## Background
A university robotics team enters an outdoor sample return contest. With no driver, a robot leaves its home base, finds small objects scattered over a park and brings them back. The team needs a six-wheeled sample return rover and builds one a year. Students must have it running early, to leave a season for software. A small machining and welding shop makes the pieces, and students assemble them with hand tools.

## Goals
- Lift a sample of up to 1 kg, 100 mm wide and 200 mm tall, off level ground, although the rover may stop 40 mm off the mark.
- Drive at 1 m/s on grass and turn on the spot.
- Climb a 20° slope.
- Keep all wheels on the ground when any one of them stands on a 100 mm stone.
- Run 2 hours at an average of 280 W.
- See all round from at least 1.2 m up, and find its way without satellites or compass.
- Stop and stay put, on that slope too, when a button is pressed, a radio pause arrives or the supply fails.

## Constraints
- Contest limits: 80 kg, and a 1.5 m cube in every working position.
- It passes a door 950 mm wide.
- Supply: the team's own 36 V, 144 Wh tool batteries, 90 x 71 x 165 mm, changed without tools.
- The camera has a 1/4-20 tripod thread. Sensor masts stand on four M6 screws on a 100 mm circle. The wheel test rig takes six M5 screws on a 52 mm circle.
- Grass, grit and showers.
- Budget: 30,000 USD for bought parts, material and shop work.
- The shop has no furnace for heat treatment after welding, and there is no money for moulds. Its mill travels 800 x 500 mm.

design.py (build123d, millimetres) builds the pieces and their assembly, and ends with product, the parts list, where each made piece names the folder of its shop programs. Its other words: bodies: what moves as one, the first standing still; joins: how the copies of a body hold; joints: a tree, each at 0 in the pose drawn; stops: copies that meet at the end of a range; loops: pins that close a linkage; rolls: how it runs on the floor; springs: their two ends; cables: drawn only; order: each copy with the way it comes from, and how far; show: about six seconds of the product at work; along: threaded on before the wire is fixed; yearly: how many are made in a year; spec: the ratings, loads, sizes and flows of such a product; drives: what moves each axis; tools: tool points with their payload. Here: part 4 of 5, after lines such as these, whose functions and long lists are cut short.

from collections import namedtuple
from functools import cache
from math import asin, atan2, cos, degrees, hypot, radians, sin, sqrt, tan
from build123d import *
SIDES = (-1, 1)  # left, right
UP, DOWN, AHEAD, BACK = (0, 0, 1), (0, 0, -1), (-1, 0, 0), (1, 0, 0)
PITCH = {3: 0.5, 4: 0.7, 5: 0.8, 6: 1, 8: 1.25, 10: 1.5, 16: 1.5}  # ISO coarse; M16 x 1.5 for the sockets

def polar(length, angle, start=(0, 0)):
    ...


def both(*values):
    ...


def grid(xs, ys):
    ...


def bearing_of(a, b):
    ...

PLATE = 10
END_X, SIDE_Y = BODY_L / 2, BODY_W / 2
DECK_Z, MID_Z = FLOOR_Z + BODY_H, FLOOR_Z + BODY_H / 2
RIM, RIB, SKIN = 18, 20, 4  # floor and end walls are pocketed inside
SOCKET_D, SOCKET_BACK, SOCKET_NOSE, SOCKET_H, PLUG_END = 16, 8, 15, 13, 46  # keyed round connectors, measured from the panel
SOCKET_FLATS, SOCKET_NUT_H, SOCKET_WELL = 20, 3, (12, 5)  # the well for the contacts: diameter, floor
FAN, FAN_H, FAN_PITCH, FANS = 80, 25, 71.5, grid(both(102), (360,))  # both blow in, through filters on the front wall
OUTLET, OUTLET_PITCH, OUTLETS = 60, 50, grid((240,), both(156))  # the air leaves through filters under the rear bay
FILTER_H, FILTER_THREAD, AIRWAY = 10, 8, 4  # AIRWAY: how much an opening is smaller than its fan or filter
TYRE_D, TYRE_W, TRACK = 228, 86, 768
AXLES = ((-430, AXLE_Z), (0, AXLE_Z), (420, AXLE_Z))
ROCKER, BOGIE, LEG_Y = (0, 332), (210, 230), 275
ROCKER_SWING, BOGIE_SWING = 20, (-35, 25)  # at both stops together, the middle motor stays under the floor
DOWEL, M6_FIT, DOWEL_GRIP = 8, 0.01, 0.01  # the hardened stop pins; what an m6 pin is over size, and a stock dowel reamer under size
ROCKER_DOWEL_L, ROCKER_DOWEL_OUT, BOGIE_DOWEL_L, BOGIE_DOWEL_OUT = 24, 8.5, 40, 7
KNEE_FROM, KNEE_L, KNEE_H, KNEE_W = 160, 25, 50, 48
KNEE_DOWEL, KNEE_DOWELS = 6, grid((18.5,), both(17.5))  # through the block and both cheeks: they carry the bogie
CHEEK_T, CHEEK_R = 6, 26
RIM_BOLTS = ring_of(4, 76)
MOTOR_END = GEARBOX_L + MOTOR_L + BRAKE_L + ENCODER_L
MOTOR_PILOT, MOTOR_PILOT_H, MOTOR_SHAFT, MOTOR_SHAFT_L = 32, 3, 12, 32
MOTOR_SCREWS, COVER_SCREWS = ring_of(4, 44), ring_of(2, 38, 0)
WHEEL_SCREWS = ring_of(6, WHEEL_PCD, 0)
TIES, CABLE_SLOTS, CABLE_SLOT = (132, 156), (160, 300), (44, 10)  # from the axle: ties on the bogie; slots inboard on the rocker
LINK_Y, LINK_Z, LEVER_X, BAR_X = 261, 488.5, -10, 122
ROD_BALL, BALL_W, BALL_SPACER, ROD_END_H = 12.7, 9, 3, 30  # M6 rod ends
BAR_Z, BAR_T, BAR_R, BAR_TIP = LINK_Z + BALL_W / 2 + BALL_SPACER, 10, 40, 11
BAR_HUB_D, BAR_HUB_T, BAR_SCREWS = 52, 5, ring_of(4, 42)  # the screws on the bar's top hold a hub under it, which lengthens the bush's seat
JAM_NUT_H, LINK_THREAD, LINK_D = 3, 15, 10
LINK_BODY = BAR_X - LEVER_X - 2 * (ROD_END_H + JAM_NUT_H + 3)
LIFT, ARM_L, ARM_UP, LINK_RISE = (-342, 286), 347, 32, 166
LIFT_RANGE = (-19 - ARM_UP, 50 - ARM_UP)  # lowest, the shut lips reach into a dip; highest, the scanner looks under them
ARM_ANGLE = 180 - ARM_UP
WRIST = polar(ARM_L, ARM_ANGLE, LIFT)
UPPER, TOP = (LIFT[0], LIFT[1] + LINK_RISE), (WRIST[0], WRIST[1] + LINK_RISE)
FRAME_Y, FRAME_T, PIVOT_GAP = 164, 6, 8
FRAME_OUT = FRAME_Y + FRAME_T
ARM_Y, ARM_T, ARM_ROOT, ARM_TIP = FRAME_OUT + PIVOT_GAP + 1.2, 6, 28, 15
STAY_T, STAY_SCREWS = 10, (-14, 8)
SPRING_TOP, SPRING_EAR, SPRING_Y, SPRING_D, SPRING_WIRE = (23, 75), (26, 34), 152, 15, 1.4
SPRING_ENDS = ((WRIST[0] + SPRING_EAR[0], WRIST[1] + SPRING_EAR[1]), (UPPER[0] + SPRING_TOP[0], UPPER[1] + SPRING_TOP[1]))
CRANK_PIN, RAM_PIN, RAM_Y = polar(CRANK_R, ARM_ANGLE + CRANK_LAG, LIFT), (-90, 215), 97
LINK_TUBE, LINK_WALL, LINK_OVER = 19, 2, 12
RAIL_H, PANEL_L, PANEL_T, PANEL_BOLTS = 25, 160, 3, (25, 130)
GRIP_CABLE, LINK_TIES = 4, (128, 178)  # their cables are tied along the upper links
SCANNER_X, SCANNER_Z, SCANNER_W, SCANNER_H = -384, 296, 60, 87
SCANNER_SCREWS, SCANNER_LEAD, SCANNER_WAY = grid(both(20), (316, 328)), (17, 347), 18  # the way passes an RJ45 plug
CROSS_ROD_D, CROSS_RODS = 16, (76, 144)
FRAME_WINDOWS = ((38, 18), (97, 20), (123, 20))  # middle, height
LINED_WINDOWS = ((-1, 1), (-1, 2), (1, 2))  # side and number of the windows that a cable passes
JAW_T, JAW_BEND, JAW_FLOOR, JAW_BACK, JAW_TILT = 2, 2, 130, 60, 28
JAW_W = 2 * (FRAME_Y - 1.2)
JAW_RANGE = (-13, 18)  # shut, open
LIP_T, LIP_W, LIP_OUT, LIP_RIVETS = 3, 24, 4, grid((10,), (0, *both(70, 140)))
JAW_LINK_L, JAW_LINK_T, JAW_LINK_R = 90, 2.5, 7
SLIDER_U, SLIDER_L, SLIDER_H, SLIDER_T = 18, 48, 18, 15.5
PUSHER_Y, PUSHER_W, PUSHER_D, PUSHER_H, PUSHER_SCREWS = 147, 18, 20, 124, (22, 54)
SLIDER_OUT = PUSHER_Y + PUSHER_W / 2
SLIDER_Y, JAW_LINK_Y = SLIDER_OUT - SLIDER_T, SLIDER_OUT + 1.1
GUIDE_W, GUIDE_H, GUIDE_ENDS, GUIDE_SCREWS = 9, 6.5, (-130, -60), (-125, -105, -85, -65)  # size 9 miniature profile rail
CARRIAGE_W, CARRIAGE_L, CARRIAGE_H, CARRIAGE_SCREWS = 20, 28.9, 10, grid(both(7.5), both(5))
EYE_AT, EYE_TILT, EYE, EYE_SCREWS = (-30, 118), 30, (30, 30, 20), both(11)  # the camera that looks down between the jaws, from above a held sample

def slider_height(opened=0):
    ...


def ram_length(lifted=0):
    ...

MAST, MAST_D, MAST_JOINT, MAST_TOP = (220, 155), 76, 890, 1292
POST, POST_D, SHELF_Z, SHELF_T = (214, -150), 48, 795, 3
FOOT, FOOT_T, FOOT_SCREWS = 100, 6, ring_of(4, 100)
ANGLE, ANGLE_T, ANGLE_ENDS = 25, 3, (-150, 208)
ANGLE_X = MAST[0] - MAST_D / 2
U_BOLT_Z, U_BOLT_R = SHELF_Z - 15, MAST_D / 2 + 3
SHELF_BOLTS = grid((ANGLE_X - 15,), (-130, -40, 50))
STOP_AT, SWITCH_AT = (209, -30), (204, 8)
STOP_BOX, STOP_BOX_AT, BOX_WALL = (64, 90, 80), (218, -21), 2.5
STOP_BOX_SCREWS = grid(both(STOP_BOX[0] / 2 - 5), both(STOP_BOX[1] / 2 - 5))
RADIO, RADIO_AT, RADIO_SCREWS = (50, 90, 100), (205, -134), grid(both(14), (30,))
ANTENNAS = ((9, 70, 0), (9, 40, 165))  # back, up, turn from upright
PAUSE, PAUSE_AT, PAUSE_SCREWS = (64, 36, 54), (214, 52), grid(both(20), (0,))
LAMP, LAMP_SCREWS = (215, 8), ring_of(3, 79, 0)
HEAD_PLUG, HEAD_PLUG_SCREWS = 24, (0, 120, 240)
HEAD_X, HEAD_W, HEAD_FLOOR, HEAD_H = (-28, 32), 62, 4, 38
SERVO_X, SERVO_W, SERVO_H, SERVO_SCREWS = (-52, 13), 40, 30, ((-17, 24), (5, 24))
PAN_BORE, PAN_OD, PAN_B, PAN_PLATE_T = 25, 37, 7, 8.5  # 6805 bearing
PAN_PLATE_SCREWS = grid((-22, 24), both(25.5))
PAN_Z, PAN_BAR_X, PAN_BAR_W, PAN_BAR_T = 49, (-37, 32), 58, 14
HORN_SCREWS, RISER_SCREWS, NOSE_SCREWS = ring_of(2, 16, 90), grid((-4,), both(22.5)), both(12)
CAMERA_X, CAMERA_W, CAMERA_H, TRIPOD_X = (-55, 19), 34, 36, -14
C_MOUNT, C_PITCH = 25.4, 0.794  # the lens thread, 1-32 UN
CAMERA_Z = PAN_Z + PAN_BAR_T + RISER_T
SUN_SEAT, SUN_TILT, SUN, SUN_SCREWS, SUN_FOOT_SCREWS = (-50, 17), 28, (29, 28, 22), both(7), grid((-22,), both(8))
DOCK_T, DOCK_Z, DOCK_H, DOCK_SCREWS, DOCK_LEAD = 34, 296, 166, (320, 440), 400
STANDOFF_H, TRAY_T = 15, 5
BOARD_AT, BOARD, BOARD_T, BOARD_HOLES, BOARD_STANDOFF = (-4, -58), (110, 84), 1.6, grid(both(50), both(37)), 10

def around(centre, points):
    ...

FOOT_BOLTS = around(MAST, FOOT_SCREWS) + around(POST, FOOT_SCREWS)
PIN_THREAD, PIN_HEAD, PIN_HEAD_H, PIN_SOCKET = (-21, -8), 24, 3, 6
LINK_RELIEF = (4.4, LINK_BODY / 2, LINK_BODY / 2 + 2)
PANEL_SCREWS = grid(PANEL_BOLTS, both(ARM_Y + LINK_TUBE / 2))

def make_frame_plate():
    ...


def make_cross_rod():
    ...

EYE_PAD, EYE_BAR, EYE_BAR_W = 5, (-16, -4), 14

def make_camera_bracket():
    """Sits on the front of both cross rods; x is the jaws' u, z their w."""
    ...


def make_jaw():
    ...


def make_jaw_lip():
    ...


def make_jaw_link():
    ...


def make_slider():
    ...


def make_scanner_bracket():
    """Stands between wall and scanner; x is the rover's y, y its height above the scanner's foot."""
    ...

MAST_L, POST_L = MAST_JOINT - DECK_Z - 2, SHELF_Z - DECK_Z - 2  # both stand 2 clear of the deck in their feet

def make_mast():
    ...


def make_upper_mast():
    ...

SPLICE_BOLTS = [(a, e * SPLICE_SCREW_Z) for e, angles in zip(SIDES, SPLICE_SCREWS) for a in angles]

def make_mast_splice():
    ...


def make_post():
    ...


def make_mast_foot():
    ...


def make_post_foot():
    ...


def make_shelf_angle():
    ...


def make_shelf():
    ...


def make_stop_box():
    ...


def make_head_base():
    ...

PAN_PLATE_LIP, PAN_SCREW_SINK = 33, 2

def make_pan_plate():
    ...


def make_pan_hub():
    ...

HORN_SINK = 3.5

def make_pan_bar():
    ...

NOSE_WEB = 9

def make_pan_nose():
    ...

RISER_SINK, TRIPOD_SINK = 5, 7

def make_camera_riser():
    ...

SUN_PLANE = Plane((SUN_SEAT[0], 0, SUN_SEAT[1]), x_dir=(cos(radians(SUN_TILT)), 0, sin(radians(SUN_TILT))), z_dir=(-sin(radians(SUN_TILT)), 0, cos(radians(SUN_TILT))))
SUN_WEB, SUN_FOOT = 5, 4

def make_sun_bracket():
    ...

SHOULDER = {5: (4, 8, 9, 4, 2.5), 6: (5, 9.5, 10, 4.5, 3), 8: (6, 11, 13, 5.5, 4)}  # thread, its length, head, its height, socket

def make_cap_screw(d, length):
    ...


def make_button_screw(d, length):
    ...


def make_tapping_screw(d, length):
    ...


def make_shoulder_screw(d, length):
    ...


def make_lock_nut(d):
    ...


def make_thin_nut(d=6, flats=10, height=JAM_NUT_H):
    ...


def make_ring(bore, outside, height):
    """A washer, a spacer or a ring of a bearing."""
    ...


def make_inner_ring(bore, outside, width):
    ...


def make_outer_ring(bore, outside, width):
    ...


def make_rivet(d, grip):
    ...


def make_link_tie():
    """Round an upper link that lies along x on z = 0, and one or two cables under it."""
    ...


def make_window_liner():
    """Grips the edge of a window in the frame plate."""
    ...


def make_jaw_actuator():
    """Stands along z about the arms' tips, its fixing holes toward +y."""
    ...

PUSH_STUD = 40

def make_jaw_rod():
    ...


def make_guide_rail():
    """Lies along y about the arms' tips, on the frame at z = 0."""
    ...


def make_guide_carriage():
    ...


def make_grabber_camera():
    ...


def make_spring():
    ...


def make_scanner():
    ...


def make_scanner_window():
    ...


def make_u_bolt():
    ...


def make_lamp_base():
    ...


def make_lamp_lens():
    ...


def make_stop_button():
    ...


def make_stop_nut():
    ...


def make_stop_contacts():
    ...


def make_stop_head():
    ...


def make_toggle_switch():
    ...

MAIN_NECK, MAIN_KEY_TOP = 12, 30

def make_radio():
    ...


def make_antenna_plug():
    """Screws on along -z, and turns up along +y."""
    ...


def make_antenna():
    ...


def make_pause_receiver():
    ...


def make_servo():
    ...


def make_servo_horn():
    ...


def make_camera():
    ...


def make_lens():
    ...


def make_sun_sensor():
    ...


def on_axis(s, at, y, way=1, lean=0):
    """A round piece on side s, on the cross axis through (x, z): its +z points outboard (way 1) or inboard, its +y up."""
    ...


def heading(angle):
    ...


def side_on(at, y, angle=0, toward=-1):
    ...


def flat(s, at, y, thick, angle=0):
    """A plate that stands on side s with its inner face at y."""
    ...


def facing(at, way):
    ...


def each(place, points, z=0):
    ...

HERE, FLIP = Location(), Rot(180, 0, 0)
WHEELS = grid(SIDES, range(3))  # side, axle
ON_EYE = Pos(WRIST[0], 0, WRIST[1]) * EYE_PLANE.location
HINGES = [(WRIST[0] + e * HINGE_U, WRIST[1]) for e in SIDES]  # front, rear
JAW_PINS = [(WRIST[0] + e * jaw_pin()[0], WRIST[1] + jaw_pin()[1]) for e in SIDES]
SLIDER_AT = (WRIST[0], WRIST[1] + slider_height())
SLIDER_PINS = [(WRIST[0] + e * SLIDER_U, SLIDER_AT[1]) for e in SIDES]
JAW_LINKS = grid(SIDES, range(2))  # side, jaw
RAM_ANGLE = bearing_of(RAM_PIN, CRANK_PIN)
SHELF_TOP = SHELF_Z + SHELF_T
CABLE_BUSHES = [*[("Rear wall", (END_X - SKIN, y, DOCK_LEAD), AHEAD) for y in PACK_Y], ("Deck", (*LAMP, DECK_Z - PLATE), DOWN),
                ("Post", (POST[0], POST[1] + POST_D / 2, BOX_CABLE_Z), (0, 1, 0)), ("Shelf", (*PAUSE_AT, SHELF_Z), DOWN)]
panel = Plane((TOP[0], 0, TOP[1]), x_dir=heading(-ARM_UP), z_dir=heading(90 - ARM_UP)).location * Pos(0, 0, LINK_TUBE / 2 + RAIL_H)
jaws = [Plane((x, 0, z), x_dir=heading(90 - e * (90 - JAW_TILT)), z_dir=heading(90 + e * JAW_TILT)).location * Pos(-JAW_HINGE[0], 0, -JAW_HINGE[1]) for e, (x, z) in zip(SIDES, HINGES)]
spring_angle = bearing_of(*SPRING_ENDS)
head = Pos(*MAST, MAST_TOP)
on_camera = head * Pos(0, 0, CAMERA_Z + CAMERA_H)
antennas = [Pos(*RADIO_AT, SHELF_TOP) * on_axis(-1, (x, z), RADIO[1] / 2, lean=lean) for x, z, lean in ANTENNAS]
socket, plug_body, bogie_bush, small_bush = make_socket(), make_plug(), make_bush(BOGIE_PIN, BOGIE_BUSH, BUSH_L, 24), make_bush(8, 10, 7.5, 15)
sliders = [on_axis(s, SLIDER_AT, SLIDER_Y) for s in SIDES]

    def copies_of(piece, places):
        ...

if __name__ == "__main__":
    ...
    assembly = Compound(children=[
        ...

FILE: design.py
        *copies_of(make_lock_nut(4), [p * FLIP for p in each(panel, PANEL_SCREWS, -RAIL_H - LINK_TUBE - 1)]),  # Panel nut
        *copies_of(make_shoulder_screw(6, 16), [on_axis(s, at, y, -1) for at, y in zip(SPRING_ENDS, (FRAME_Y, FRAME_OUT - STAY_T)) for s in SIDES]),  # Spring pin
        *copies_of(make_thin_nut(), [on_axis(s, at, FRAME_Y, -1) for at in (WRIST, TOP) for s in SIDES]),  # Frame nut
        *copies_of(make_thin_nut(5, 8, 2.5), [on_axis(s, SPRING_ENDS[0], FRAME_OUT) for s in SIDES]),  # Spring nut
        *copies_of(make_link_tie(), [flat(s, polar(far, ARM_ANGLE, UPPER), ARM_Y, 0, ARM_ANGLE) * Rot(90 + 90 * s, 0, 0) for s in SIDES for far in LINK_TIES]),  # Link tie
        *copies_of(make_spring(), [side_on(SPRING_ENDS[0], s * SPRING_Y, spring_angle) * Plane((0, 0, 0), x_dir=(0, 1, 0), z_dir=BACK).location for s in SIDES]),  # Balance spring

        *copies_of(make_frame_plate(), [flat(s, WRIST, FRAME_Y, FRAME_T) for s in SIDES]),  # Frame plate

        *copies_of(make_window_liner(), [flat(s, WRIST, FRAME_Y, FRAME_T) * Pos(0, FRAME_WINDOWS[n][0]) for s, n in LINED_WINDOWS]),  # Window liner
        *copies_of(make_cross_rod(), [side_on((WRIST[0], WRIST[1] + w), 0) for w in CROSS_RODS]),  # Cross rod
        *copies_of(make_button_screw(6, 16), [on_axis(s, (WRIST[0], WRIST[1] + w), FRAME_OUT) for s in SIDES for w in CROSS_RODS]),  # Cross rod screw
        Pos(WRIST[0], 0, WRIST[1]) * make_camera_bracket(),  # Camera bracket-1
        *copies_of(make_cap_screw(4, 20), [facing((WRIST[0] + EYE_BAR[0], 0, WRIST[1] + w), AHEAD) for w in CROSS_RODS]),  # Camera bracket screw
        ON_EYE * make_grabber_camera(),  # Grabber camera-1
        *copies_of(make_cap_screw(3, 10), [p * FLIP for p in each(ON_EYE, grid((0,), EYE_SCREWS), -EYE_PAD)]),  # Grabber camera screw
        *copies_of(make_jaw_actuator(), [Pos(WRIST[0], s * PUSHER_Y, WRIST[1]) * Rot(0, 0, 90 - 90 * s) for s in SIDES]),  # Jaw actuator
        *copies_of(make_ring(3.2, 7, PIVOT_GAP), [on_axis(s, (WRIST[0], WRIST[1] + w), FRAME_Y, -1) for s in SIDES for w in PUSHER_SCREWS]),  # Actuator spacer
        *copies_of(make_button_screw(3, 20), [on_axis(s, (WRIST[0], WRIST[1] + w), FRAME_OUT) for s in SIDES for w in PUSHER_SCREWS]),  # Actuator screw
        *copies_of(make_jaw_rod(), [Pos(SLIDER_AT[0], s * PUSHER_Y, SLIDER_AT[1] + SLIDER_H / 2) for s in SIDES]),  # Jaw actuator rod
        *copies_of(make_slider(), sliders),  # Slider
        *copies_of(make_guide_rail(), [on_axis(s, WRIST, FRAME_Y, -1) for s in SIDES]),  # Guide rail
        *copies_of(make_guide_carriage(), [on_axis(s, SLIDER_AT, FRAME_Y, -1) for s in SIDES]),  # Guide carriage
        *copies_of(make_button_screw(4, 12), [on_axis(s, (WRIST[0], WRIST[1] + w), FRAME_OUT) for s in SIDES for w in GUIDE_SCREWS]),  # Guide screw
        *copies_of(make_button_screw(3, 16), [p * FLIP for slider in sliders for p in each(slider, CARRIAGE_SCREWS)]),  # Carriage screw
        *copies_of(make_lock_nut(5), [Pos(SLIDER_AT[0], s * PUSHER_Y, SLIDER_AT[1] - SLIDER_H / 2) * FLIP for s in SIDES]),  # Slider nut
        *copies_of(make_jaw(), jaws),  # Jaw
        *copies_of(make_jaw_lip(), [jaw * Pos(0, 0, -LIP_T) for jaw in jaws]),  # Jaw lip
        *copies_of(make_ring(3.2, 7, 0.5), [p * FLIP for jaw in jaws for p in each(jaw, LIP_RIVETS, -LIP_T)]),  # Lip washer
        *copies_of(make_rivet(3, JAW_T + LIP_T + 0.5), [p * FLIP for jaw in jaws for p in each(jaw, LIP_RIVETS, -LIP_T - 0.5)]),  # Lip rivet
        *copies_of(small_bush, [on_axis(s, HINGES[j], FRAME_Y, -1) for s, j in JAW_LINKS]),  # Hinge bush
        *copies_of(make_shoulder_screw(8, 8), [on_axis(s, HINGES[j], JAW_W / 2) for s, j in JAW_LINKS]),  # Hinge pin
        *copies_of(make_lock_nut(6), [on_axis(s, HINGES[j], JAW_W / 2 - JAW_T, -1) for s, j in JAW_LINKS]),  # Hinge nut
        *copies_of(make_jaw_link(), [flat(s, SLIDER_PINS[j], JAW_LINK_Y, JAW_LINK_T, bearing_of(SLIDER_PINS[j], JAW_PINS[j])) for s, j in JAW_LINKS]),  # Jaw link
        *copies_of(make_shoulder_screw(5, 4), [on_axis(s, SLIDER_PINS[j], SLIDER_OUT) for s, j in JAW_LINKS]),  # Slider pin
        *copies_of(make_ring(5.3, 10, 1), [on_axis(s, SLIDER_PINS[j], SLIDER_OUT) for s, j in JAW_LINKS]),  # Slider washer
        *copies_of(make_shoulder_screw(5, 4), [on_axis(s, JAW_PINS[j], JAW_W / 2 - JAW_T, -1) for s, j in JAW_LINKS]),  # Jaw pin
        *copies_of(make_ring(5.3, 10, 1), [on_axis(s, JAW_PINS[j], JAW_W / 2 - JAW_T, -1) for s, j in JAW_LINKS]),  # Jaw washer
        *copies_of(make_lock_nut(4), [on_axis(s, JAW_PINS[j], JAW_W / 2) for s, j in JAW_LINKS]),  # Jaw nut

        Plane((-END_X, 0, SCANNER_Z), x_dir=(0, -1, 0), z_dir=AHEAD).location * make_scanner_bracket(),  # Scanner bracket-1
        Pos(SCANNER_X, 0, SCANNER_Z) * make_scanner(),  # Scanner-1
        Pos(SCANNER_X, 0, SCANNER_Z) * make_scanner_window(),  # Scanner window-1
        *copies_of(make_cap_screw(4, 55), [facing((SKIN - END_X, y, z), BACK) for y, z in SCANNER_SCREWS]),  # Scanner screw
        Pos(*MAST, DECK_Z) * make_mast_foot(),  # Mast foot-1
        Pos(*MAST, MAST_JOINT - MAST_L) * make_mast(),  # Mast-1
        Pos(*MAST, MAST_JOINT) * make_mast_splice(),  # Mast splice-1
        Pos(*MAST, MAST_JOINT) * make_upper_mast(),  # Upper mast-1
        *copies_of(make_button_screw(4, 8), [facing((*polar(MAST_D / 2, a, MAST), MAST_JOINT + z), (*polar(1, a), 0)) for a, z in SPLICE_BOLTS]),  # Splice screw
        Pos(*POST, DECK_Z) * make_post_foot(),  # Post foot-1
        Pos(*POST, SHELF_Z - POST_L) * make_post(),  # Post-1
        *copies_of(make_button_screw(6, 16), each(HERE, FOOT_BOLTS, DECK_Z + FOOT_T)),  # Foot screw
        Pos(*POST, SHELF_Z) * make_shelf(),  # Shelf-1
        Pos(ANGLE_X, 0, SHELF_Z) * make_shelf_angle(),  # Shelf angle-1
        *copies_of(make_button_screw(4, 12), each(HERE, SHELF_BOLTS, SHELF_TOP)),  # Shelf bolt
        *copies_of(make_lock_nut(4), [p * FLIP for p in each(HERE, SHELF_BOLTS, SHELF_Z - ANGLE_T)]),  # Shelf nut
        Pos(*MAST, U_BOLT_Z) * make_u_bolt(),  # U-bolt-1
        *copies_of(make_lock_nut(6), [facing((ANGLE_X - ANGLE_T, MAST[1] + y, U_BOLT_Z), AHEAD) for y in both(U_BOLT_R)]),  # U-bolt nut
        Pos(*STOP_AT, SHELF_TOP) * make_stop_button(),  # Stop button-1
        Pos(*STOP_AT, SHELF_TOP) * make_stop_head(),  # Stop button head-1
        Pos(*STOP_AT, SHELF_Z + 2) * make_stop_nut(),  # Stop button nut-1
        Pos(*STOP_AT, SHELF_TOP) * make_stop_contacts(),  # Stop contacts-1
        Pos(*SWITCH_AT, SHELF_TOP) * make_toggle_switch(),  # Drive switch-1
        Pos(*SWITCH_AT, SHELF_TOP) * make_thin_nut(),  # Switch nut-1
        Pos(*STOP_BOX_AT, SHELF_Z) * make_stop_box(),  # Stop box-1
        *copies_of(make_tapping_screw(3.5, 13), each(Pos(*STOP_BOX_AT), STOP_BOX_SCREWS, SHELF_TOP)),  # Stop box screw
        Pos(*RADIO_AT, SHELF_TOP) * make_radio(),  # Ranging radio-1
        *copies_of(make_antenna_plug(), antennas),  # Antenna plug
        *copies_of(make_antenna(), antennas),  # Antenna
        Pos(*PAUSE_AT, SHELF_TOP) * make_pause_receiver(),  # Pause receiver-1
        *copies_of(make_button_screw(4, 10), [p * FLIP for p in each(HERE, around(RADIO_AT, RADIO_SCREWS) + around(PAUSE_AT, PAUSE_SCREWS), SHELF_Z)]),  # Radio screw
        Pos(*LAMP, DECK_Z) * make_lamp_base(),  # Lamp base-1
        Pos(*LAMP, DECK_Z) * make_lamp_lens(),  # Lamp lens-1
        *copies_of(make_button_screw(4, 12), each(Pos(*LAMP), LAMP_SCREWS, DECK_Z + 4)),  # Lamp screw

        head * make_head_base(),  # Head base-1
        *copies_of(make_tapping_screw(3.5, 13), [head * facing((*polar(MAST_D / 2, a), -HEAD_PLUG / 2), (*polar(1, a), 0)) for a in HEAD_PLUG_SCREWS]),  # Mast screw
        head * make_servo(),  # Pan servo-1
        head * make_servo_horn(),  # Pan servo horn-1
        *copies_of(make_cap_screw(3, 16), [head * on_axis(s, at, HEAD_W / 2) for s in SIDES for at in SERVO_SCREWS]),  # Servo screw
        head * Pos(0, 0, HEAD_H) * make_pan_plate(),  # Pan plate-1
        *copies_of(make_tapping_screw(2.9, 13), each(head, PAN_PLATE_SCREWS, HEAD_H + PAN_PLATE_T - PAN_SCREW_SINK)),  # Pan plate screw
        head * Pos(0, 0, HEAD_H + PAN_PLATE_T - PAN_B) * make_inner_ring(PAN_BORE, PAN_OD, PAN_B),  # Pan bearing inner-1
        head * Pos(0, 0, HEAD_H + PAN_PLATE_T - PAN_B) * make_outer_ring(PAN_BORE, PAN_OD, PAN_B),  # Pan bearing outer-1
        head * Pos(0, 0, HEAD_H) * make_pan_hub(),  # Pan hub-1
        head * Pos(0, 0, PAN_Z) * make_pan_bar(),  # Pan bar-1
        *copies_of(make_cap_screw(3, 25), each(head, HORN_SCREWS, PAN_Z + PAN_BAR_T - HORN_SINK)),  # Horn screw
        head * Pos(PAN_BAR_X[0], 0, PAN_Z) * make_pan_nose(),  # Pan nose-1
        *copies_of(make_cap_screw(3, 16), [head * facing((PAN_BAR_X[0] - NOSE_WEB, y, PAN_Z + PAN_BAR_T / 2), AHEAD) for y in NOSE_SCREWS]),  # Nose screw
        head * Pos(0, 0, PAN_Z + PAN_BAR_T) * make_camera_riser(),  # Camera riser-1
        *copies_of(make_cap_screw(4, 20), each(head, RISER_SCREWS, CAMERA_Z - RISER_SINK)),  # Riser screw
        head * Pos(0, 0, CAMERA_Z) * make_camera(),  # Camera-1
        head * facing((CAMERA_X[0], 0, CAMERA_Z + CAMERA_H / 2), AHEAD) * make_lens(),  # Camera lens-1
        head * Pos(TRIPOD_X, 0, PAN_Z + PAN_BAR_T + TRIPOD_SINK) * FLIP * make_cap_screw(6.35, 12.7),  # Tripod screw-1
        on_camera * make_sun_bracket(),  # Sun bracket-1
        *copies_of(make_cap_screw(3, 8), each(on_camera, SUN_FOOT_SCREWS, SUN_FOOT)),  # Sun bracket screw
        on_camera * SUN_PLANE.location * make_sun_sensor(),  # Sun sensor-1
        *copies_of(make_cap_screw(3, 10), [p * FLIP for p in each(on_camera * SUN_PLANE.location, grid((0,), SUN_SCREWS), -SUN_WEB)]),  # Sun sensor screw
    ])


# ======== The product


def names(piece, count, first=1):
    return [f"{piece}-{n}" for n in range(first, first + count)]


def share(k, *pieces, per=1):
    """The k-th set, counted from 0, of each of these pieces."""
    return [name for piece in pieces for name in names(piece, per, k * per + 1)]


def one(*pieces):
    return share(0, *pieces)


def pair(*pieces):
    return share(0, *pieces, per=2)


def made(name, material="aluminium 6061-T6", finish="aluminium", **more):
    return {name: {"folder": name.lower().replace(" ", "_"), "material": material, "finish": finish, **more}}


def stock(finish, **sizes):
    return {name.replace("_", " "): {"bought": size, "finish": finish} for name, size in sizes.items()}


def bought(name, what, material, finish, grams, *threads, **more):
    return {name: {"bought": what, "material": material, "finish": finish, "grams": grams, **({"threads": list(threads)} if threads else {}), **more}}


def thread(d, at, along, length, male=False, pitch=None):
    return {"male": male, "d": d, "pitch": pitch or PITCH[d], "from": list(at), "to": list(Vector(at) + Vector(along) * length)}


def shoulder_screws(d, length, grams, *pieces):
    m, m_length = SHOULDER[d][:2]
    return {k: v for piece in pieces for k, v in bought(piece, f"shoulder screw {d} x {length}, M{m}, stainless", "stainless steel", "stainless steel", grams, thread(m, (0, 0, 0), DOWN, m_length, True)).items()}


def bush(name, size, grams):
    return bought(name, f"flanged plain bush {size}, plastic", "filled pa6 with solid lubricant", "dark grey plastic", grams)


def lock_nut(name):
    return bought(name, "lock nut M16 x 1.5, 20 across flats", "brass", "chrome", 3.7, thread(SOCKET_D, (0, 0, 0), UP, SOCKET_NUT_H))


def connectors(*places):
    nose = lambda male: thread(SOCKET_NOSE, (0, 0, SOCKET_NUT_H + 1), UP, SOCKET_H - SOCKET_NUT_H - 1, male, 1)
    return {k: v for place in places for k, v in (bought(f"{place} socket", SOCKET, "brass, nickel-plated", "chrome", 18, thread(SOCKET_D, (0, 0, 0), DOWN, SOCKET_BACK, True), nose(True))
                                                  | bought(f"{place} plug", PLUG, "pa6 with brass contacts", BLACK, 20, nose(False))).items()}


def dowel(name, d, length, grams):
    return bought(name, f"hardened dowel pin ISO8734 {d} x {length}, m6, stainless", "stainless steel 420, hardened", "bright steel", grams)


def filter_guard(name, size, pitch, grams):
    return bought(name, f"louvred filter guard for a {size} mm fan, with mat and M4 inserts", "abs", BLACK, grams, *[thread(4, (x, y, 0), UP, FILTER_THREAD) for x, y in grid(both(pitch / 2), both(pitch / 2))])


BLACK, BRIGHT, BLUE, SHEET, STAINLESS = "black plastic", "stainless steel", "#1f6fd0 plastic", "aluminium 5052-H32", "stainless steel 303"
WHEEL_MOTOR = "brushless planetary gear motor 52 mm, 36 V, 150 W, 43:1, 100 rpm, 10.5 N m, 500 N axial, with encoder and spring-applied brake 0.5 N m"
SOCKET, PLUG = (f"keyed round {kind}, IP67, 3 x 14 A and 12 x 3 A" for kind in ("panel socket M16", "cable plug"))
GUIDE, ISOLATOR = "miniature profile rail guide size 9, stainless, sealed, rail 70 long, tapped from below", "battery main switch 48 V 100 A, IP67, for a 22 mm hole"
LIFT_RAM = "electric linear actuator 12 V, 500 N, 16 mm/s, stroke 100, with potentiometer, end switches and wiper"
JAW_RAM = "micro linear actuator 12 V, 200 N, 8 mm/s, stroke 50, with potentiometer, end switches and wiper"
SERVO = "bus servo 12 V, 360 deg, 2 N m, with absolute encoder"
PACK = "lithium-ion tool battery 40 V class, 36 V 4 Ah 144 Wh, 10S2P, with protection board and thermistor"
STOP = "emergency stop button 22 mm, 40 mm head, twist release, 2 NC"
ROD_END = "female rod end M6, right-hand, bore 6, 6.8 kN"
SCANNER, CAMERA, ANTENNA = "laser scanner 12 V 8 W, 270 deg, 30 m", "USB camera 5 V 2 W, C-mount", "UWB blade antenna with SMA elbow"
BEACON = "amber LED beacon 12 V 5 W"

PIECES = {
    **made("Floor"), **made("Front wall"), **made("Rear wall"), **made("Side wall"), **made("Bulkhead"), **made("Deck"), **made("Lid", SHEET), **made("Lid gasket", "foam", "black rubber"),
    **made("Hatch", "acrylic", "clear"), **made("Hatch strip", SHEET), **made("Computer tray", SHEET), **made("Controller tray", SHEET), **made("Heat plate", SHEET),
    **made("Controller board", "FR4", "green"), **made("Strap anchor"),
    **made("Pivot boss"), **made("Pivot shaft", STAINLESS, BRIGHT), **made("Bearing spacer"), **made("Rocker hub"), **made("Hub cap", "acetal (POM)", BLACK),
    **made("Front tube"), **made("Rear tube"), **made("Lever"), **made("Knee block"), **made("Inner cheek"), **made("Outer cheek"),
    **made("Bogie hub"), **made("Bogie tube"), **made("Bogie pin", STAINLESS, BRIGHT, threads=[thread(10, (0, 0, PIN_THREAD[0]), UP, PIN_THREAD[1] - PIN_THREAD[0], True)]),
    **made("Motor sleeve"), **made("Motor cover", "PA12", BLACK), **made("Motor end ring"),
    **made("Wheel hub", STAINLESS, BRIGHT), **made("Wheel spacer"), **made("Rim half", SHEET, "white paint"), **made("Inner rim half", SHEET, "white paint"),
    **made("Bar post", STAINLESS, BRIGHT), **made("Differential bar"), **made("Bar hub"),
    **made("Link rod", STAINLESS, BRIGHT, threads=[thread(6, (0, 0, s * LINK_RELIEF[2]), (0, 0, s), LINK_BODY / 2 + LINK_THREAD - LINK_RELIEF[2], True) for s in SIDES]),
    **made("Shaft bracket"), **made("Link bracket"), **made("Lift shaft", STAINLESS, BRIGHT), **made("Crank"), **made("Actuator lug"),
    **made("Arm"), **made("Arm hub"), **made("Upper link"), **made("Panel rail"), **made("Panel", "ABS", "#2b2b3a plastic"),
    **made("Frame plate"), **made("Cross rod"), **made("Slider"), **made("Jaw", SHEET), **made("Jaw lip", "rubber EPDM", "black rubber"), **made("Jaw link"), **made("Camera bracket", "PA12", BLACK),
    **made("Scanner bracket", "PA12", BLACK), **made("Mast foot"), **made("Mast"), **made("Mast splice"), **made("Upper mast"), **made("Post foot"), **made("Post"), **made("Shelf"), **made("Shelf angle"), **made("Stop box", "PA12", BLACK),
    **made("Head base", "PA12", BLUE), **made("Pan plate", finish="black paint"), **made("Pan hub"), **made("Pan bar"), **made("Pan nose", "PA12", BLUE),
    **made("Camera riser", "PA12", BLACK), **made("Sun bracket", "PA12", BLUE),

    **stock(BRIGHT, Side_screw="ISO7380 M4x20", End_screw="ISO7380 M4x20", Lid_screw="ISO7380 M4x12", Hatch_screw="ISO7380 M3x10", Fan_screw="ISO7380 M4x35", Tray_screw="ISO7380 M4x12",
            Unit_screw="ISO4762 M4x8", Board_screw="ISO7380 M3x6", Dock_screw="ISO4762 M4x12", Anchor_screw="ISO7380 M4x12", Boss_screw="ISO4762 M6x16", Pivot_screw="ISO7380 M8x20",
            Cheek_screw="ISO7380 M5x16", Bogie_nut_washer="ISO7089 M10", Bogie_nut="ISO7040 M10", Motor_screw="ISO7380 M5x45", Bar_bolt="ISO7380 M8x55", Bar_nut="ISO7040 M8",
            Lever_nut="ISO7040 M6", Bar_end_screw="ISO4762 M6x20", Bracket_screw="ISO4762 M5x20", Crank_set_screw="ISO4026 M6x10", Arm_hub_screw="ISO7380 M4x20", Lug_screw="ISO4762 M5x16",
            Actuator_nut="ISO7040 M5", Panel_nut="ISO10511 M4", Cross_rod_screw="ISO7380 M6x16", Actuator_screw="ISO7380 M3x20", Slider_nut="ISO7040 M5", Hinge_nut="ISO7040 M6",
            Jaw_nut="ISO10511 M4", Scanner_screw="ISO4762 M4x55", Foot_screw="ISO7380 M6x16", Shelf_bolt="ISO7380 M4x12", Shelf_nut="ISO10511 M4", Stop_box_screw="TAPPING 3.5x13",
            Splice_screw="ISO7380 M4x8", Radio_screw="ISO7380 M4x10", Mast_screw="TAPPING 3.5x13", Pan_plate_screw="TAPPING 2.9x13", Horn_screw="ISO4762 M3x25", Nose_screw="ISO4762 M3x16", Riser_screw="ISO4762 M4x20",
            Sun_bracket_screw="ISO4762 M3x8", Sun_sensor_screw="ISO4762 M3x10", Switch_nut="ISO4035 M6x0.75",
            Frame_nut="ISO4035 M6", Spring_nut="ISO4035 M5", Lip_washer="ISO7089 M3", Fan_washer="ISO7089 M4", Standoff_screw="ISO7380 M4x10", Heat_plate_screw="ISO7380 M4x12",
            Main_switch_screw="ISO7380 M4x25", Bar_hub_screw="ISO7380 M4x16", Outlet_screw="ISO7380 M4x10", Collar_washer="ISO7089 M12", Guide_screw="ISO7380 M4x12", Carriage_screw="ISO7380 M3x16", Camera_bracket_screw="ISO4762 M4x20", Grabber_camera_screw="ISO4762 M3x10"),
    **stock("blackened steel", Cover_screw="ISO7380 M3x12", Hub_screw="ISO7380 M5x30", Wheel_screw="ISO7380 M5x10", Jam_nut="ISO4035 M6", Lever_bolt="ISO7380 M6x30", Shaft_screw="ISO4762 M6x12",
            Panel_bolt="ISO4762 M4x55", Lamp_screw="ISO7380 M4x12", Servo_screw="ISO4762 M3x16", **{"U-bolt nut": "ISO7040 M6"}),
    **stock("steel", Pivot_bearing_inner="BEARING 6005", Pivot_bearing_outer="BEARING 6005", Wheel_bearing_inner="BEARING 6804", Wheel_bearing_outer="BEARING 6804",
            Pan_bearing_inner="BEARING 6805", Pan_bearing_outer="BEARING 6805"),
    **stock("white paint", Rim_bolt="ISO7380 M6x16", Rim_nut="ISO7040 M6"),
    **stock("white plastic", Slider_washer="NYLON M5", Jaw_washer="NYLON M5"), **stock("aluminium", Lip_rivet="RIVET 3x5.5"),
    **shoulder_screws(6, 20, 8, "Actuator pin"), **shoulder_screws(8, 16, 13, "Arm pin"), **shoulder_screws(8, 30, 19, "Link pin"), **shoulder_screws(6, 16, 7, "Spring pin"),
    **shoulder_screws(8, 8, 10, "Hinge pin"), **shoulder_screws(5, 4, 3, "Slider pin", "Jaw pin"),
    **bush("Bogie bush", "16 x 18 x 17, flange 24", 1.6), **bush("Bar bush", "16 x 18 x 17, flange 24", 1.6), **bush("Shaft bush", "20 x 23 x 16.5, flange 30", 3),
    **bush("Arm bush", "8 x 10 x 7.5, flange 15", 0.5), **bush("Hinge bush", "8 x 10 x 7.5, flange 15", 0.5), **bush("Link bush", "8 x 10 x 5.5, flange 15", 0.4),
    **bought("Tray standoff", "hexagon standoff M4 x 15, tapped through, 7 across flats, brass", "brass", "brass", 4, thread(4, (0, 0, STANDOFF_H), DOWN, STANDOFF_H)),
    **bought("Board standoff", "male-female hexagon standoff M3 x 10 + 6, 5.5 across flats, brass", "brass", "brass", 2.2, thread(3, (0, 0, -0.75), DOWN, 5.25, True), thread(3, (0, 0, BOARD_STANDOFF), DOWN, 6)),
    **bought("Circlip", "internal circlip DIN472 47 x 1.75", "spring steel", "blackened steel", 6, flexible=True),
    **bought("Pivot washer", "penny washer M8 x 30", "stainless steel", BRIGHT, 8), **bought("Hub washer", "penny washer M5 x 20", "stainless steel", "white paint", 3.5),
    **bought("Shaft washer", "penny washer M6 x 25", "stainless steel", BRIGHT, 5.4), **bought("Bar washer", "large washer ISO7093 M8 x 24", "stainless steel", BRIGHT, 6.3),
    **bought("Deck washer", "heavy washer DIN7349 M8 x 21 x 4", "stainless steel", BRIGHT, 9), **bought("Cable bush", "push-in cable bush for a 10 mm hole, bore 7", "pa6", BLACK, 0.3),
    **bought("Panel washer", "large washer ISO7093 M4 x 12", "stainless steel", BRIGHT, 0.8),
    **connectors("Floor", "Wall", "Motor"), **lock_nut("Socket nut"), **lock_nut("Cover nut"),
    **bought("Scanner bush", "split push-in cable bush for an 18 mm hole, closes on a 5 mm cable", "pa6", BLACK, 0.9), **bought("Deck grommet", "split cable grommet for a 24 mm hole, three lips for 3 to 5 mm, EPDM", "rubber", "black rubber", 8),
    **dowel("Rocker stop pin", DOWEL, ROCKER_DOWEL_L, 9.4), **dowel("Bogie stop pin", DOWEL, BOGIE_DOWEL_L, 15.7), **dowel("Cheek dowel", KNEE_DOWEL, KNEE_W + 2 * CHEEK_T, 13.2),
    **bought("Slot liner", "EPDM edge strip for a 3 mm wall, cut to length", "rubber", "black rubber", 1),
    **bought("Window liner", "EPDM edge strip for a 6 mm wall, cut to length", "rubber", "grey rubber", 0.6),
    **bought("Link tie", "nylon cable tie 3.6 x 140, natural", "pa6", "#d4d4d0 plastic", 0.6, flexible=True),
    **bought("Bogie pin washer", "nylon washer 16.5 x 30 x 1.5", "pa6", BLACK, 0.8), **bought("Ball spacer", "spacer sleeve 6.2 x 9 x 3", "stainless steel", BRIGHT, 0.8),
    **bought("Pivot spacer", "spacer sleeve 8.1 x 14 x 8", "aluminium", "aluminium", 2.2), **bought("Actuator spacer", "spacer sleeve 3.2 x 7 x 8", "aluminium", "aluminium", 0.7),
    **bought("Wheel key", "parallel key DIN6885 A 4 x 4 x 20, steel C45", "steel C45", "bright steel", 2.4), **bought("Arm key", "parallel key DIN6885 A 5 x 5 x 18, steel C45", "steel C45", "bright steel", 3.3),
    **bought("Crank key", "parallel key DIN6885 A 6 x 6 x 25, steel C45", "steel C45", "bright steel", 6.7),
    **bought("Cable tie", "nylon cable tie 4.6 x 200, natural", "pa6", "#d4d4d0 plastic", 1.2, flexible=True),
    **bought("Wheel seal", "rotary shaft seal 25 x 32 x 4, nbr", "rubber", "black rubber", 3),
    **bought("Tyre", "pneumatic turf tyre 9 x 3.50-4 with inner tube, 228 x 86, 120 kg", "rubber", "#3a3632 rubber", 950), **bought("Valve", "bent tyre valve TR87", "rubber", "black rubber", 12),
    **bought("Wheel gearbox", WHEEL_MOTOR, "steel", "steel", 800, *[thread(5, (x, y, 0), DOWN, 13) for x, y in MOTOR_SCREWS]),
    **bought("Wheel motor", WHEEL_MOTOR, "zinc steel", "grey zinc steel", 500),
    **bought("Wheel brake", WHEEL_MOTOR, "steel", "blackened steel", 260, *[thread(3, (x, y, -MOTOR_END), UP, 9) for x, y in COVER_SCREWS]),
    **bought("Wheel encoder", WHEEL_MOTOR, "pbt", BLACK, 10), **bought("Wheel motor shaft", WHEEL_MOTOR, "steel C45", "steel", 45, thread(5, (0, 0, MOTOR_SHAFT_L), DOWN, 13)),
    **bought("Rod end", ROD_END, "zinc steel", "zinc steel", 19.6, thread(6, (0, 0, -ROD_END_H), UP, 12)), **bought("Rod end ball", ROD_END, "bearing steel", "chrome", 5.4),
    **bought("Lift actuator", LIFT_RAM, "aluminium and zinc", "black paint", 800), **bought("Lift actuator rod", LIFT_RAM, "stainless steel", "chrome", 240),
    **bought("Jaw actuator", JAW_RAM, "aluminium", "aluminium", 90, *[thread(3, (0, PUSHER_W / 2, z), (0, -1, 0), 8) for z in PUSHER_SCREWS]),
    **bought("Jaw actuator rod", JAW_RAM, "steel", "blackened steel", 25, thread(5, (0, 0, 0), DOWN, PUSH_STUD, True)),
    **bought("Guide rail", GUIDE, "stainless steel 420, hardened", "bright steel", 26, *[thread(4, (0, w, 0), UP, GUIDE_H) for w in GUIDE_SCREWS]),
    **bought("Guide carriage", GUIDE, "stainless steel 420, hardened", "bright steel", 16, *[thread(3, (x, y, CARRIAGE_H), DOWN, 3) for x, y in CARRIAGE_SCREWS]),
    **bought("Grabber camera", "USB camera 5 V 1 W, 120 deg lens, IP67", "aluminium", "black paint", 35, *[thread(3, (0, y, 0), UP, 7) for y in EYE_SCREWS]),
    **bought("Balance spring", "extension spring 1.4 x 15 x 225 with loops, 0.11 N/mm, 6 N preload", "spring steel", "grey zinc steel", 75),
    **bought("Battery", PACK, "abs", "#8fd01e plastic", 1280), **bought("Battery frame", PACK, "tpe", BLACK, 70),
    **bought("Battery dock", "dock for a 40 V tool battery, blade contacts 30 A", "abs", BLACK, 220, *[thread(4, (0, 0, z - DOCK_Z), BACK, 10) for z in DOCK_SCREWS]),
    **bought("Battery strap", "hook-and-loop strap 25 mm", "fabric", "black fabric", 25, flexible=True),
    **bought("Fan", "axial fan 80 x 80 x 25, 12 V 2 W, 65 m3/h", "pbt, glass-filled", BLACK, 85),
    **filter_guard("Inlet filter", FAN, FAN_PITCH, 35), **filter_guard("Outlet filter", OUTLET, OUTLET_PITCH, 22),
    **bought("Computer", "embedded computer 12 V 90 W, with USB, Ethernet and SSD", "aluminium", "dark grey paint", 3600),
    **bought("Converter 12 V", "DC converter 24-60 V to 12 V 20 A", "aluminium", "aluminium", 420), **bought("Converter 5 V", "DC converter 24-60 V to 5 V 6 A, with plug-in terminals", "aluminium", "aluminium", 190),
    **bought("Inertial unit", "inertial measurement unit 5 V 0.8 W, SPI", "aluminium", "#c0281e paint", 50),
    **bought("Wheel driver", "two-channel brushless driver 60 V, 2 x 15 A, with encoder inputs, brake outputs, 12 V logic supply, a hardware enable for bridges and brake outputs, and plug-in terminals", "aluminium", "black paint", 170),
    **bought("Actuator driver", "three-channel actuator driver 12 V, 3 x 7 A, with current limit, potentiometer and enable inputs and plug-in terminals", "aluminium", "black paint", 110),
    **bought("Contactor", "two-pole DC contactor 48 V 2 x 80 A, coil 12 V 3 W", "pbt", BLACK, 330),
    **bought("Battery combiner", "fuse block with four ideal diodes, 60 V, inputs 4 x 25 A, studs for a main switch, outputs 60, 10 and 2 A", "aluminium", "#c0281e paint", 310),
    **bought("Fuse block", "blade fuse block with two buses: 12 V, outputs 10, 10 and 4 A; 5 V, outputs 5 and 1 A", "pbt", BLACK, 80),
    **bought("Braking clamp", "shunt regulator 45 V with 300 W resistor and plug-in terminals", "aluminium", "brass", 480),
    **bought("Main switch", ISOLATOR, "pbt", BLACK, 95, thread(22, (0, 0, -PLATE + 2), UP, PLATE + 10, True, 1.5), thread(4, (0, 0, MAIN_NECK), DOWN, 9)),
    **bought("Main switch key", ISOLATOR, "pa6", "red plastic", 6), **bought("Main switch nut", ISOLATOR, "pa6", BLACK, 2, thread(22, (0, 0, 0), UP, 5, pitch=1.5)),
    **bought("Scanner", SCANNER, "aluminium", "black paint", 170, *[thread(4, (SCANNER_W / 2, y, z - SCANNER_Z), AHEAD, 11) for y, z in SCANNER_SCREWS]),
    **bought("Scanner window", SCANNER, "pc", "#14122a plastic", 40),
    **bought("U-bolt", "U-bolt M6 for 76 tube", "steel", "blackened steel", 50, *[thread(6, (-MAST_D / 2 - 13, y, 0), BACK, 25, True) for y in both(U_BOLT_R)]),
    **bought("Stop button", STOP, "pa6", BLACK, 14, thread(22, (0, 0, -0.5), DOWN, 12.5, True, 1.5)), **bought("Stop button head", STOP, "pa6", "red plastic", 14),
    **bought("Stop button nut", STOP, "pa6", "grey plastic", 4, thread(22, (0, 0, -8), UP, 6, pitch=1.5)), **bought("Stop contacts", STOP, "pa6", "grey plastic", 28),
    **bought("Drive switch", "miniature toggle switch for a 6 mm hole, one pole, 6 A", "brass", "chrome", 5, thread(6, (0, 0, -3), UP, 8, True, 0.75)),
    **bought("Ranging radio", "UWB ranging radio 12 V 4 W", "abs", BLACK, 260, *[thread(4, (x, y, 0), UP, 9) for x, y in RADIO_SCREWS],
             *[thread(6.35, (x, -RADIO[1] / 2, z), (0, -1, 0), 7, True, 0.7) for x, z, _ in ANTENNAS]),
    **bought("Antenna plug", ANTENNA, "brass", "brass", 8, thread(6.35, (0, 0, 0), UP, 7.5, pitch=0.7)), **bought("Antenna", ANTENNA, "FR4", "#2fa060 plastic", 6),
    **bought("Pause receiver", "radio pause receiver 12 V 1 W, with relay output", "abs", BLACK, 110, *[thread(4, (x, y, 0), UP, 9) for x, y in PAUSE_SCREWS]),
    **bought("Lamp base", BEACON, "abs", BLACK, 120), **bought("Lamp lens", BEACON, "pc", "#f2600c plastic", 60),
    **bought("Pan servo", SERVO, "pa6", BLACK, 125, *[thread(3, (x, s * SERVO_W / 2, z), (0, -s, 0), 7) for (x, z), s in grid(SERVO_SCREWS, SIDES)]),
    **bought("Pan servo horn", SERVO, "aluminium", "aluminium", 6, *[thread(3, (x, y, HEAD_H), DOWN, 3.8) for x, y in HORN_SCREWS]),
    **bought("Camera", CAMERA, "aluminium", "#1f6fd0 paint", 130, thread(6.35, (TRIPOD_X, 0, 0), UP, 8, pitch=1.27), *[thread(3, (x, y, CAMERA_H), DOWN, 6) for x, y in SUN_FOOT_SCREWS],
             thread(C_MOUNT, (CAMERA_X[0], 0, CAMERA_H / 2), BACK, 5, pitch=C_PITCH)),
    **bought("Camera lens", "C-mount lens 12 mm", "aluminium", "black paint", 45, thread(C_MOUNT, (0, 0, 0), DOWN, 4, True, C_PITCH)),
    **bought("Tripod screw", "socket cap screw 1/4-20 UNC x 1/2", "stainless steel", BRIGHT, 5, thread(6.35, (0, 0, 0), DOWN, 12.7, True, 1.27)),
    **bought("Sun sensor", "sun sensor 5 V 0.3 W, USB", "aluminium", "black paint", 35, *[thread(3, (0, y, 0), UP, 7) for y in SUN_SCREWS]),
}

# ---- What moves as one
SIDE_NAMES, AXLE_NAMES, JAW_NAMES = ("left", "right"), ("front", "middle", "rear"), ("front jaw", "rear jaw")
WHEEL_NAMES = [f"{side} {axle} wheel" for side in SIDE_NAMES for axle in AXLE_NAMES]
LINK_NAMES = [f"{side} {jaw} link" for side in SIDE_NAMES for jaw in JAW_NAMES]
CARRIERS = [f"{SIDE_NAMES[s > 0]} {'bogie' if k else 'rocker'}" for s, k in WHEELS]


def drive_unit(w):
    return (share(w, "Motor sleeve", "Wheel gearbox", "Wheel motor", "Wheel brake", "Wheel encoder", "Motor cover", "Motor end ring", "Motor socket", "Cover nut", "Motor plug", "Wheel seal")
            + share(w, "Motor screw", per=4) + share(w, "Cover screw", "Wheel bearing outer", per=2))


BODIES = {"chassis": one("Floor")}
for i, side in enumerate(SIDE_NAMES):
    BODIES[f"{side} rocker"] = (share(i, "Rocker hub", "Hub cap", "Circlip", "Front tube", "Rear tube", "Lever", "Knee block", "Inner cheek", "Outer cheek", "Bogie pin", "Bogie pin washer",
                                      "Bogie nut washer", "Bogie nut", "Lever bolt", "Lever nut") + share(2 * i, "Rod end ball", "Ball spacer") + share(i, "Pivot bearing outer", "Slot liner", "Cheek dowel", per=2)
                                + share(i, "Cheek screw", per=6) + drive_unit(3 * i))
    BODIES[f"{side} bogie"] = (share(i, "Bogie hub", "Bogie stop pin") + share(i, "Bogie tube", "Bogie bush", per=2) + share(i, "Cable tie", per=2 * len(TIES))
                               + drive_unit(3 * i + 1) + drive_unit(3 * i + 2))
    BODIES[f"{side} link"] = share(i, "Link rod") + share(i, "Rod end", "Jam nut", per=2)
    BODIES[f"{side} slider"] = share(i, "Jaw actuator rod", "Slider", "Slider nut", "Guide carriage") + share(i, "Slider pin", "Slider washer", per=2) + share(i, "Carriage screw", per=4)

for w, wheel in enumerate(WHEEL_NAMES):
    BODIES[wheel] = (share(w, "Wheel motor shaft", "Collar washer", "Wheel spacer", "Wheel key", "Wheel hub", "Hub washer", "Hub screw", "Rim half", "Inner rim half", "Tyre", "Valve")
                     + share(w, "Wheel bearing inner", per=2) + share(w, "Rim bolt", "Rim nut", per=len(RIM_BOLTS)) + share(w, "Wheel screw", per=len(WHEEL_SCREWS)))
for j, jaw in enumerate(JAW_NAMES):
    BODIES[jaw] = share(j, "Jaw", "Jaw lip") + share(j, "Lip rivet", "Lip washer", per=len(LIP_RIVETS)) + [c for n in (j, j + 2) for c in share(n, "Hinge pin", "Hinge nut", "Jaw pin", "Jaw washer", "Jaw nut")]
for n, link in enumerate(LINK_NAMES):
    BODIES[link] = share(n, "Jaw link")
BODIES |= {
    "differential bar": one("Differential bar", "Bar hub", "Bar bush") + names("Bar hub screw", len(BAR_SCREWS)) + pair("Bar end screw") + [c for n in (1, 3) for c in share(n, "Rod end ball", "Ball spacer")],
    "arms": one("Lift shaft", "Crank", "Crank key", "Crank set screw") + pair("Arm", "Arm key", "Arm hub", "Arm bush", "Shaft washer", "Shaft screw") + names("Arm hub screw", 6),
    "upper links": pair("Upper link", "Panel rail") + one("Panel") + names("Link bush", 8) + names("Panel washer", 8) + share(0, "Panel bolt", "Panel nut", "Link tie", per=4),
    "jaw frame": (pair("Frame plate", "Cross rod", "Jaw actuator", "Arm pin", "Link pin", "Spring pin", "Spring nut", "Balance spring", "Guide rail", "Camera bracket screw", "Grabber camera screw")
                  + one("Camera bracket", "Grabber camera") + names("Guide screw", 2 * len(GUIDE_SCREWS)) + names("Window liner", len(LINED_WINDOWS))
                  + share(0, "Cross rod screw", "Actuator spacer", "Actuator screw", "Hinge bush", "Pivot spacer", "Frame nut", per=4)),
    "lift actuator": one("Lift actuator", "Actuator pin", "Actuator nut"),
    "lift rod": one("Lift actuator rod") + share(1, "Actuator pin", "Actuator nut"),
    "camera head": (one("Pan servo horn", "Pan bearing inner", "Pan hub", "Pan bar", "Pan nose", "Camera riser", "Camera", "Camera lens", "Tripod screw", "Sun bracket", "Sun sensor")
                    + pair("Horn screw", "Nose screw", "Riser screw", "Sun bracket screw", "Sun sensor screw")),
}


def joins(how, *pairs, count=1):
    return [[f"{a}-{n}", f"{b}-{n}", how] for a, b in pairs for n in range(1, count + 1)]


def joins_to(how, piece, per, host, count):
    """Each copy of host takes so many copies of piece."""
    return [[name, f"{host}-{k + 1}", how] for k in range(count) for name in share(k, piece, per=per)]


# Screws and studs in tapped metal are set with medium threadlocker, and the stop pins with retaining compound.
# A wheel comes off inflated, by its six screws or with its hub by the hub screw; the white rim bolts, whose nuts lie inboard, are undone only with the air let out.
JOINS = [
    # TIG welds, made in a jig; the seats and threads near them are finished afterwards
    *joins("weld", ("Front tube", "Rocker hub"), ("Rear tube", "Rocker hub"), ("Lever", "Rocker hub"), ("Knee block", "Rear tube"), count=2), *joins_to("weld", "Bogie tube", 2, "Bogie hub", 2),
    *[[f"Motor sleeve-{3 * i + k + 1}", f"Bogie tube-{2 * i + k}" if k else f"Front tube-{i + 1}", "weld"] for i in range(2) for k in range(3)],
    *joins("weld", ("Mast", "Mast foot"), ("Post", "Post foot"), ("Shelf", "Post")),
    *joins("press", ("Pivot shaft", "Pivot boss"), ("Rocker stop pin", "Pivot boss"), ("Bogie stop pin", "Bogie hub"), ("Shaft bush", "Shaft bracket"), ("Arm bush", "Arm"), count=2),
    *joins_to("press", "Pivot bearing outer", 2, "Rocker hub", 2), *joins_to("press", "Bogie bush", 2, "Bogie hub", 2),
    *joins_to("press", "Link bush", 4, "Upper link", 2), *joins_to("press", "Hinge bush", 2, "Frame plate", 2),
    *joins("press", ("Wheel seal", "Motor sleeve"), count=6), *joins_to("press", "Cheek dowel", len(KNEE_DOWELS), "Knee block", 2),
    *joins("press", ("Rim half", "Tyre"), ("Inner rim half", "Tyre"), count=6),  # the inner tube's air presses the beads on the rim
    *joins("press", ("Valve", "Rim half"), count=6),  # the valve is part of the inner tube
    *joins("press", ("Bar bush", "Differential bar"), ("Bar bush", "Bar hub"), ("Pan bearing outer", "Pan plate"), ("Pan bearing inner", "Pan hub")),
    *[[f"Cable bush-{n}", f"{wall}-1", "press"] for n, (wall, _, _) in enumerate(CABLE_BUSHES, 1)],
    *joins("press", ("Scanner bush", "Front wall")), *joins_to("press", "Deck grommet", 2, "Deck", 1),
    *joins("glue", ("Hatch", "Lid")),  # bedded in clear silicone against the rain
    *joins("snap", ("Circlip", "Rocker hub"), ("Hub cap", "Rocker hub"), count=2), *joins_to("snap", "Slot liner", len(CABLE_SLOTS), "Front tube", 2),
    *[[f"Window liner-{n}", f"Frame plate-{SIDES.index(s) + 1}", "snap"] for n, (s, _) in enumerate(LINED_WINDOWS, 1)],
    *joins("rests", ("Battery", "Battery dock"), count=4),  # each pack is also latched in its dock
    *joins_to("tie", "Strap anchor", 2, "Battery strap", 1), *joins_to("tie", "Cable tie", len(TIES), "Bogie tube", 4), *joins_to("tie", "Link tie", len(LINK_TIES), "Upper link", 2),
]


def xyz(at, y=0):
    return [at[0], y, at[1]]


def hinge(name, on, moves, at, swing=None, axis=(0, 1, 0), **more):
    return {"name": name, "type": "hinge", "on": on, "moves": moves, "at": at, "axis": list(axis), **({"range": list(swing)} if swing else {}), **more}


def slide(name, on, moves, at, axis, travel):
    return {"name": name, "type": "slide", "on": on, "moves": moves, "at": at, "axis": list(axis), "range": list(travel)}


RAM_TRAVEL = [ram_length(a) - ram_length() for a in LIFT_RANGE]
SLIDER_TRAVEL = [slider_height(a) - slider_height() for a in JAW_RANGE]
JOINTS = [
    *[hinge(f"{side} rocker", "chassis", f"{side} rocker", xyz(ROCKER, s * LEG_Y), both(ROCKER_SWING), holds_by="load") for s, side in zip(SIDES, SIDE_NAMES)],
    *[hinge(f"{side} bogie", f"{side} rocker", f"{side} bogie", xyz(BOGIE, s * LEG_Y), BOGIE_SWING, holds_by="load") for s, side in zip(SIDES, SIDE_NAMES)],
    hinge("differential", "chassis", "differential bar", [BAR_X, 0, BAR_Z], axis=UP),
    *[{"name": f"{side} link", "type": "ball", "on": f"{side} rocker", "moves": f"{side} link", "at": [LEVER_X, s * LINK_Y, LINK_Z], "axis": [0, 1, 0]} for s, side in zip(SIDES, SIDE_NAMES)],
    *[hinge(wheel, carrier, wheel, xyz(AXLES[k], s * TRACK / 2), axis=(0, -1, 0)) for wheel, carrier, (s, k) in zip(WHEEL_NAMES, CARRIERS, WHEELS)],
    hinge("lift swing", "chassis", "lift actuator", xyz(RAM_PIN, RAM_Y)),
    slide("lift", "lift actuator", "lift rod", xyz(CRANK_PIN, RAM_Y), heading(RAM_ANGLE), RAM_TRAVEL),
    hinge("arms", "chassis", "arms", xyz(LIFT)), hinge("upper links", "chassis", "upper links", xyz(UPPER)), hinge("wrist", "arms", "jaw frame", xyz(WRIST)),
    *[hinge(jaw, "jaw frame", jaw, xyz(at), axis=(0, -e, 0)) for jaw, at, e in zip(JAW_NAMES, HINGES, SIDES)],
    *[slide(f"{side} grip", "jaw frame", f"{side} slider", xyz(SLIDER_AT, s * PUSHER_Y), UP, SLIDER_TRAVEL) for s, side in zip(SIDES, SIDE_NAMES)],
    *[hinge(link, f"{SIDE_NAMES[s > 0]} slider", link, xyz(SLIDER_PINS[j], s * JAW_LINK_Y)) for link, (s, j) in zip(LINK_NAMES, JAW_LINKS)],
    hinge("pan", "chassis", "camera head", [*MAST, MAST_TOP + HEAD_H], (-180, 180), UP),
]
LOOPS = [
    *[{"between": [f"{side} link", "differential bar"], "type": "ball", "at": [BAR_X, s * LINK_Y, LINK_Z], "axis": [0, 0, 1]} for s, side in zip(SIDES, SIDE_NAMES)],
    {"between": ["lift rod", "arms"], "at": xyz(CRANK_PIN, RAM_Y), "axis": [0, 1, 0]}, {"between": ["upper links", "jaw frame"], "at": xyz(TOP), "axis": [0, 1, 0]},
    *[{"between": [link, JAW_NAMES[j]], "at": xyz(JAW_PINS[j], s * JAW_LINK_Y), "axis": [0, 1, 0]} for link, (s, j) in zip(LINK_NAMES, JAW_LINKS)],
]
STOPS = [
    *[{"joint": f"{side} rocker", "at": a, "between": share(i, "Rocker hub", "Rocker stop pin")} for i, side in enumerate(SIDE_NAMES) for a in both(ROCKER_SWING)],
    *[{"joint": f"{side} bogie", "at": a, "between": share(i, "Bogie stop pin", "Inner cheek")} for i, side in enumerate(SIDE_NAMES) for a in BOGIE_SWING],
]


# ---- Order of assembly
def put(copies, way=UP, travel=80, **more):
    return {"put": copies, "from": list(way), "travel": travel, **more}


def first(*copies):
    return {"put": list(copies)}


def group(name, *steps_of_it):
    return {"group": name, "steps": list(steps_of_it)}


def out(s):
    return 0, s, 0


def each_side(*pieces, per=1, way=1, travel=80, skip=0):
    """One step a piece and side, from outboard (way 1) or from inboard."""
    return [put(share(i + skip, piece, per=per), out(s * way), travel) for piece in pieces for i, s in enumerate(SIDES)]
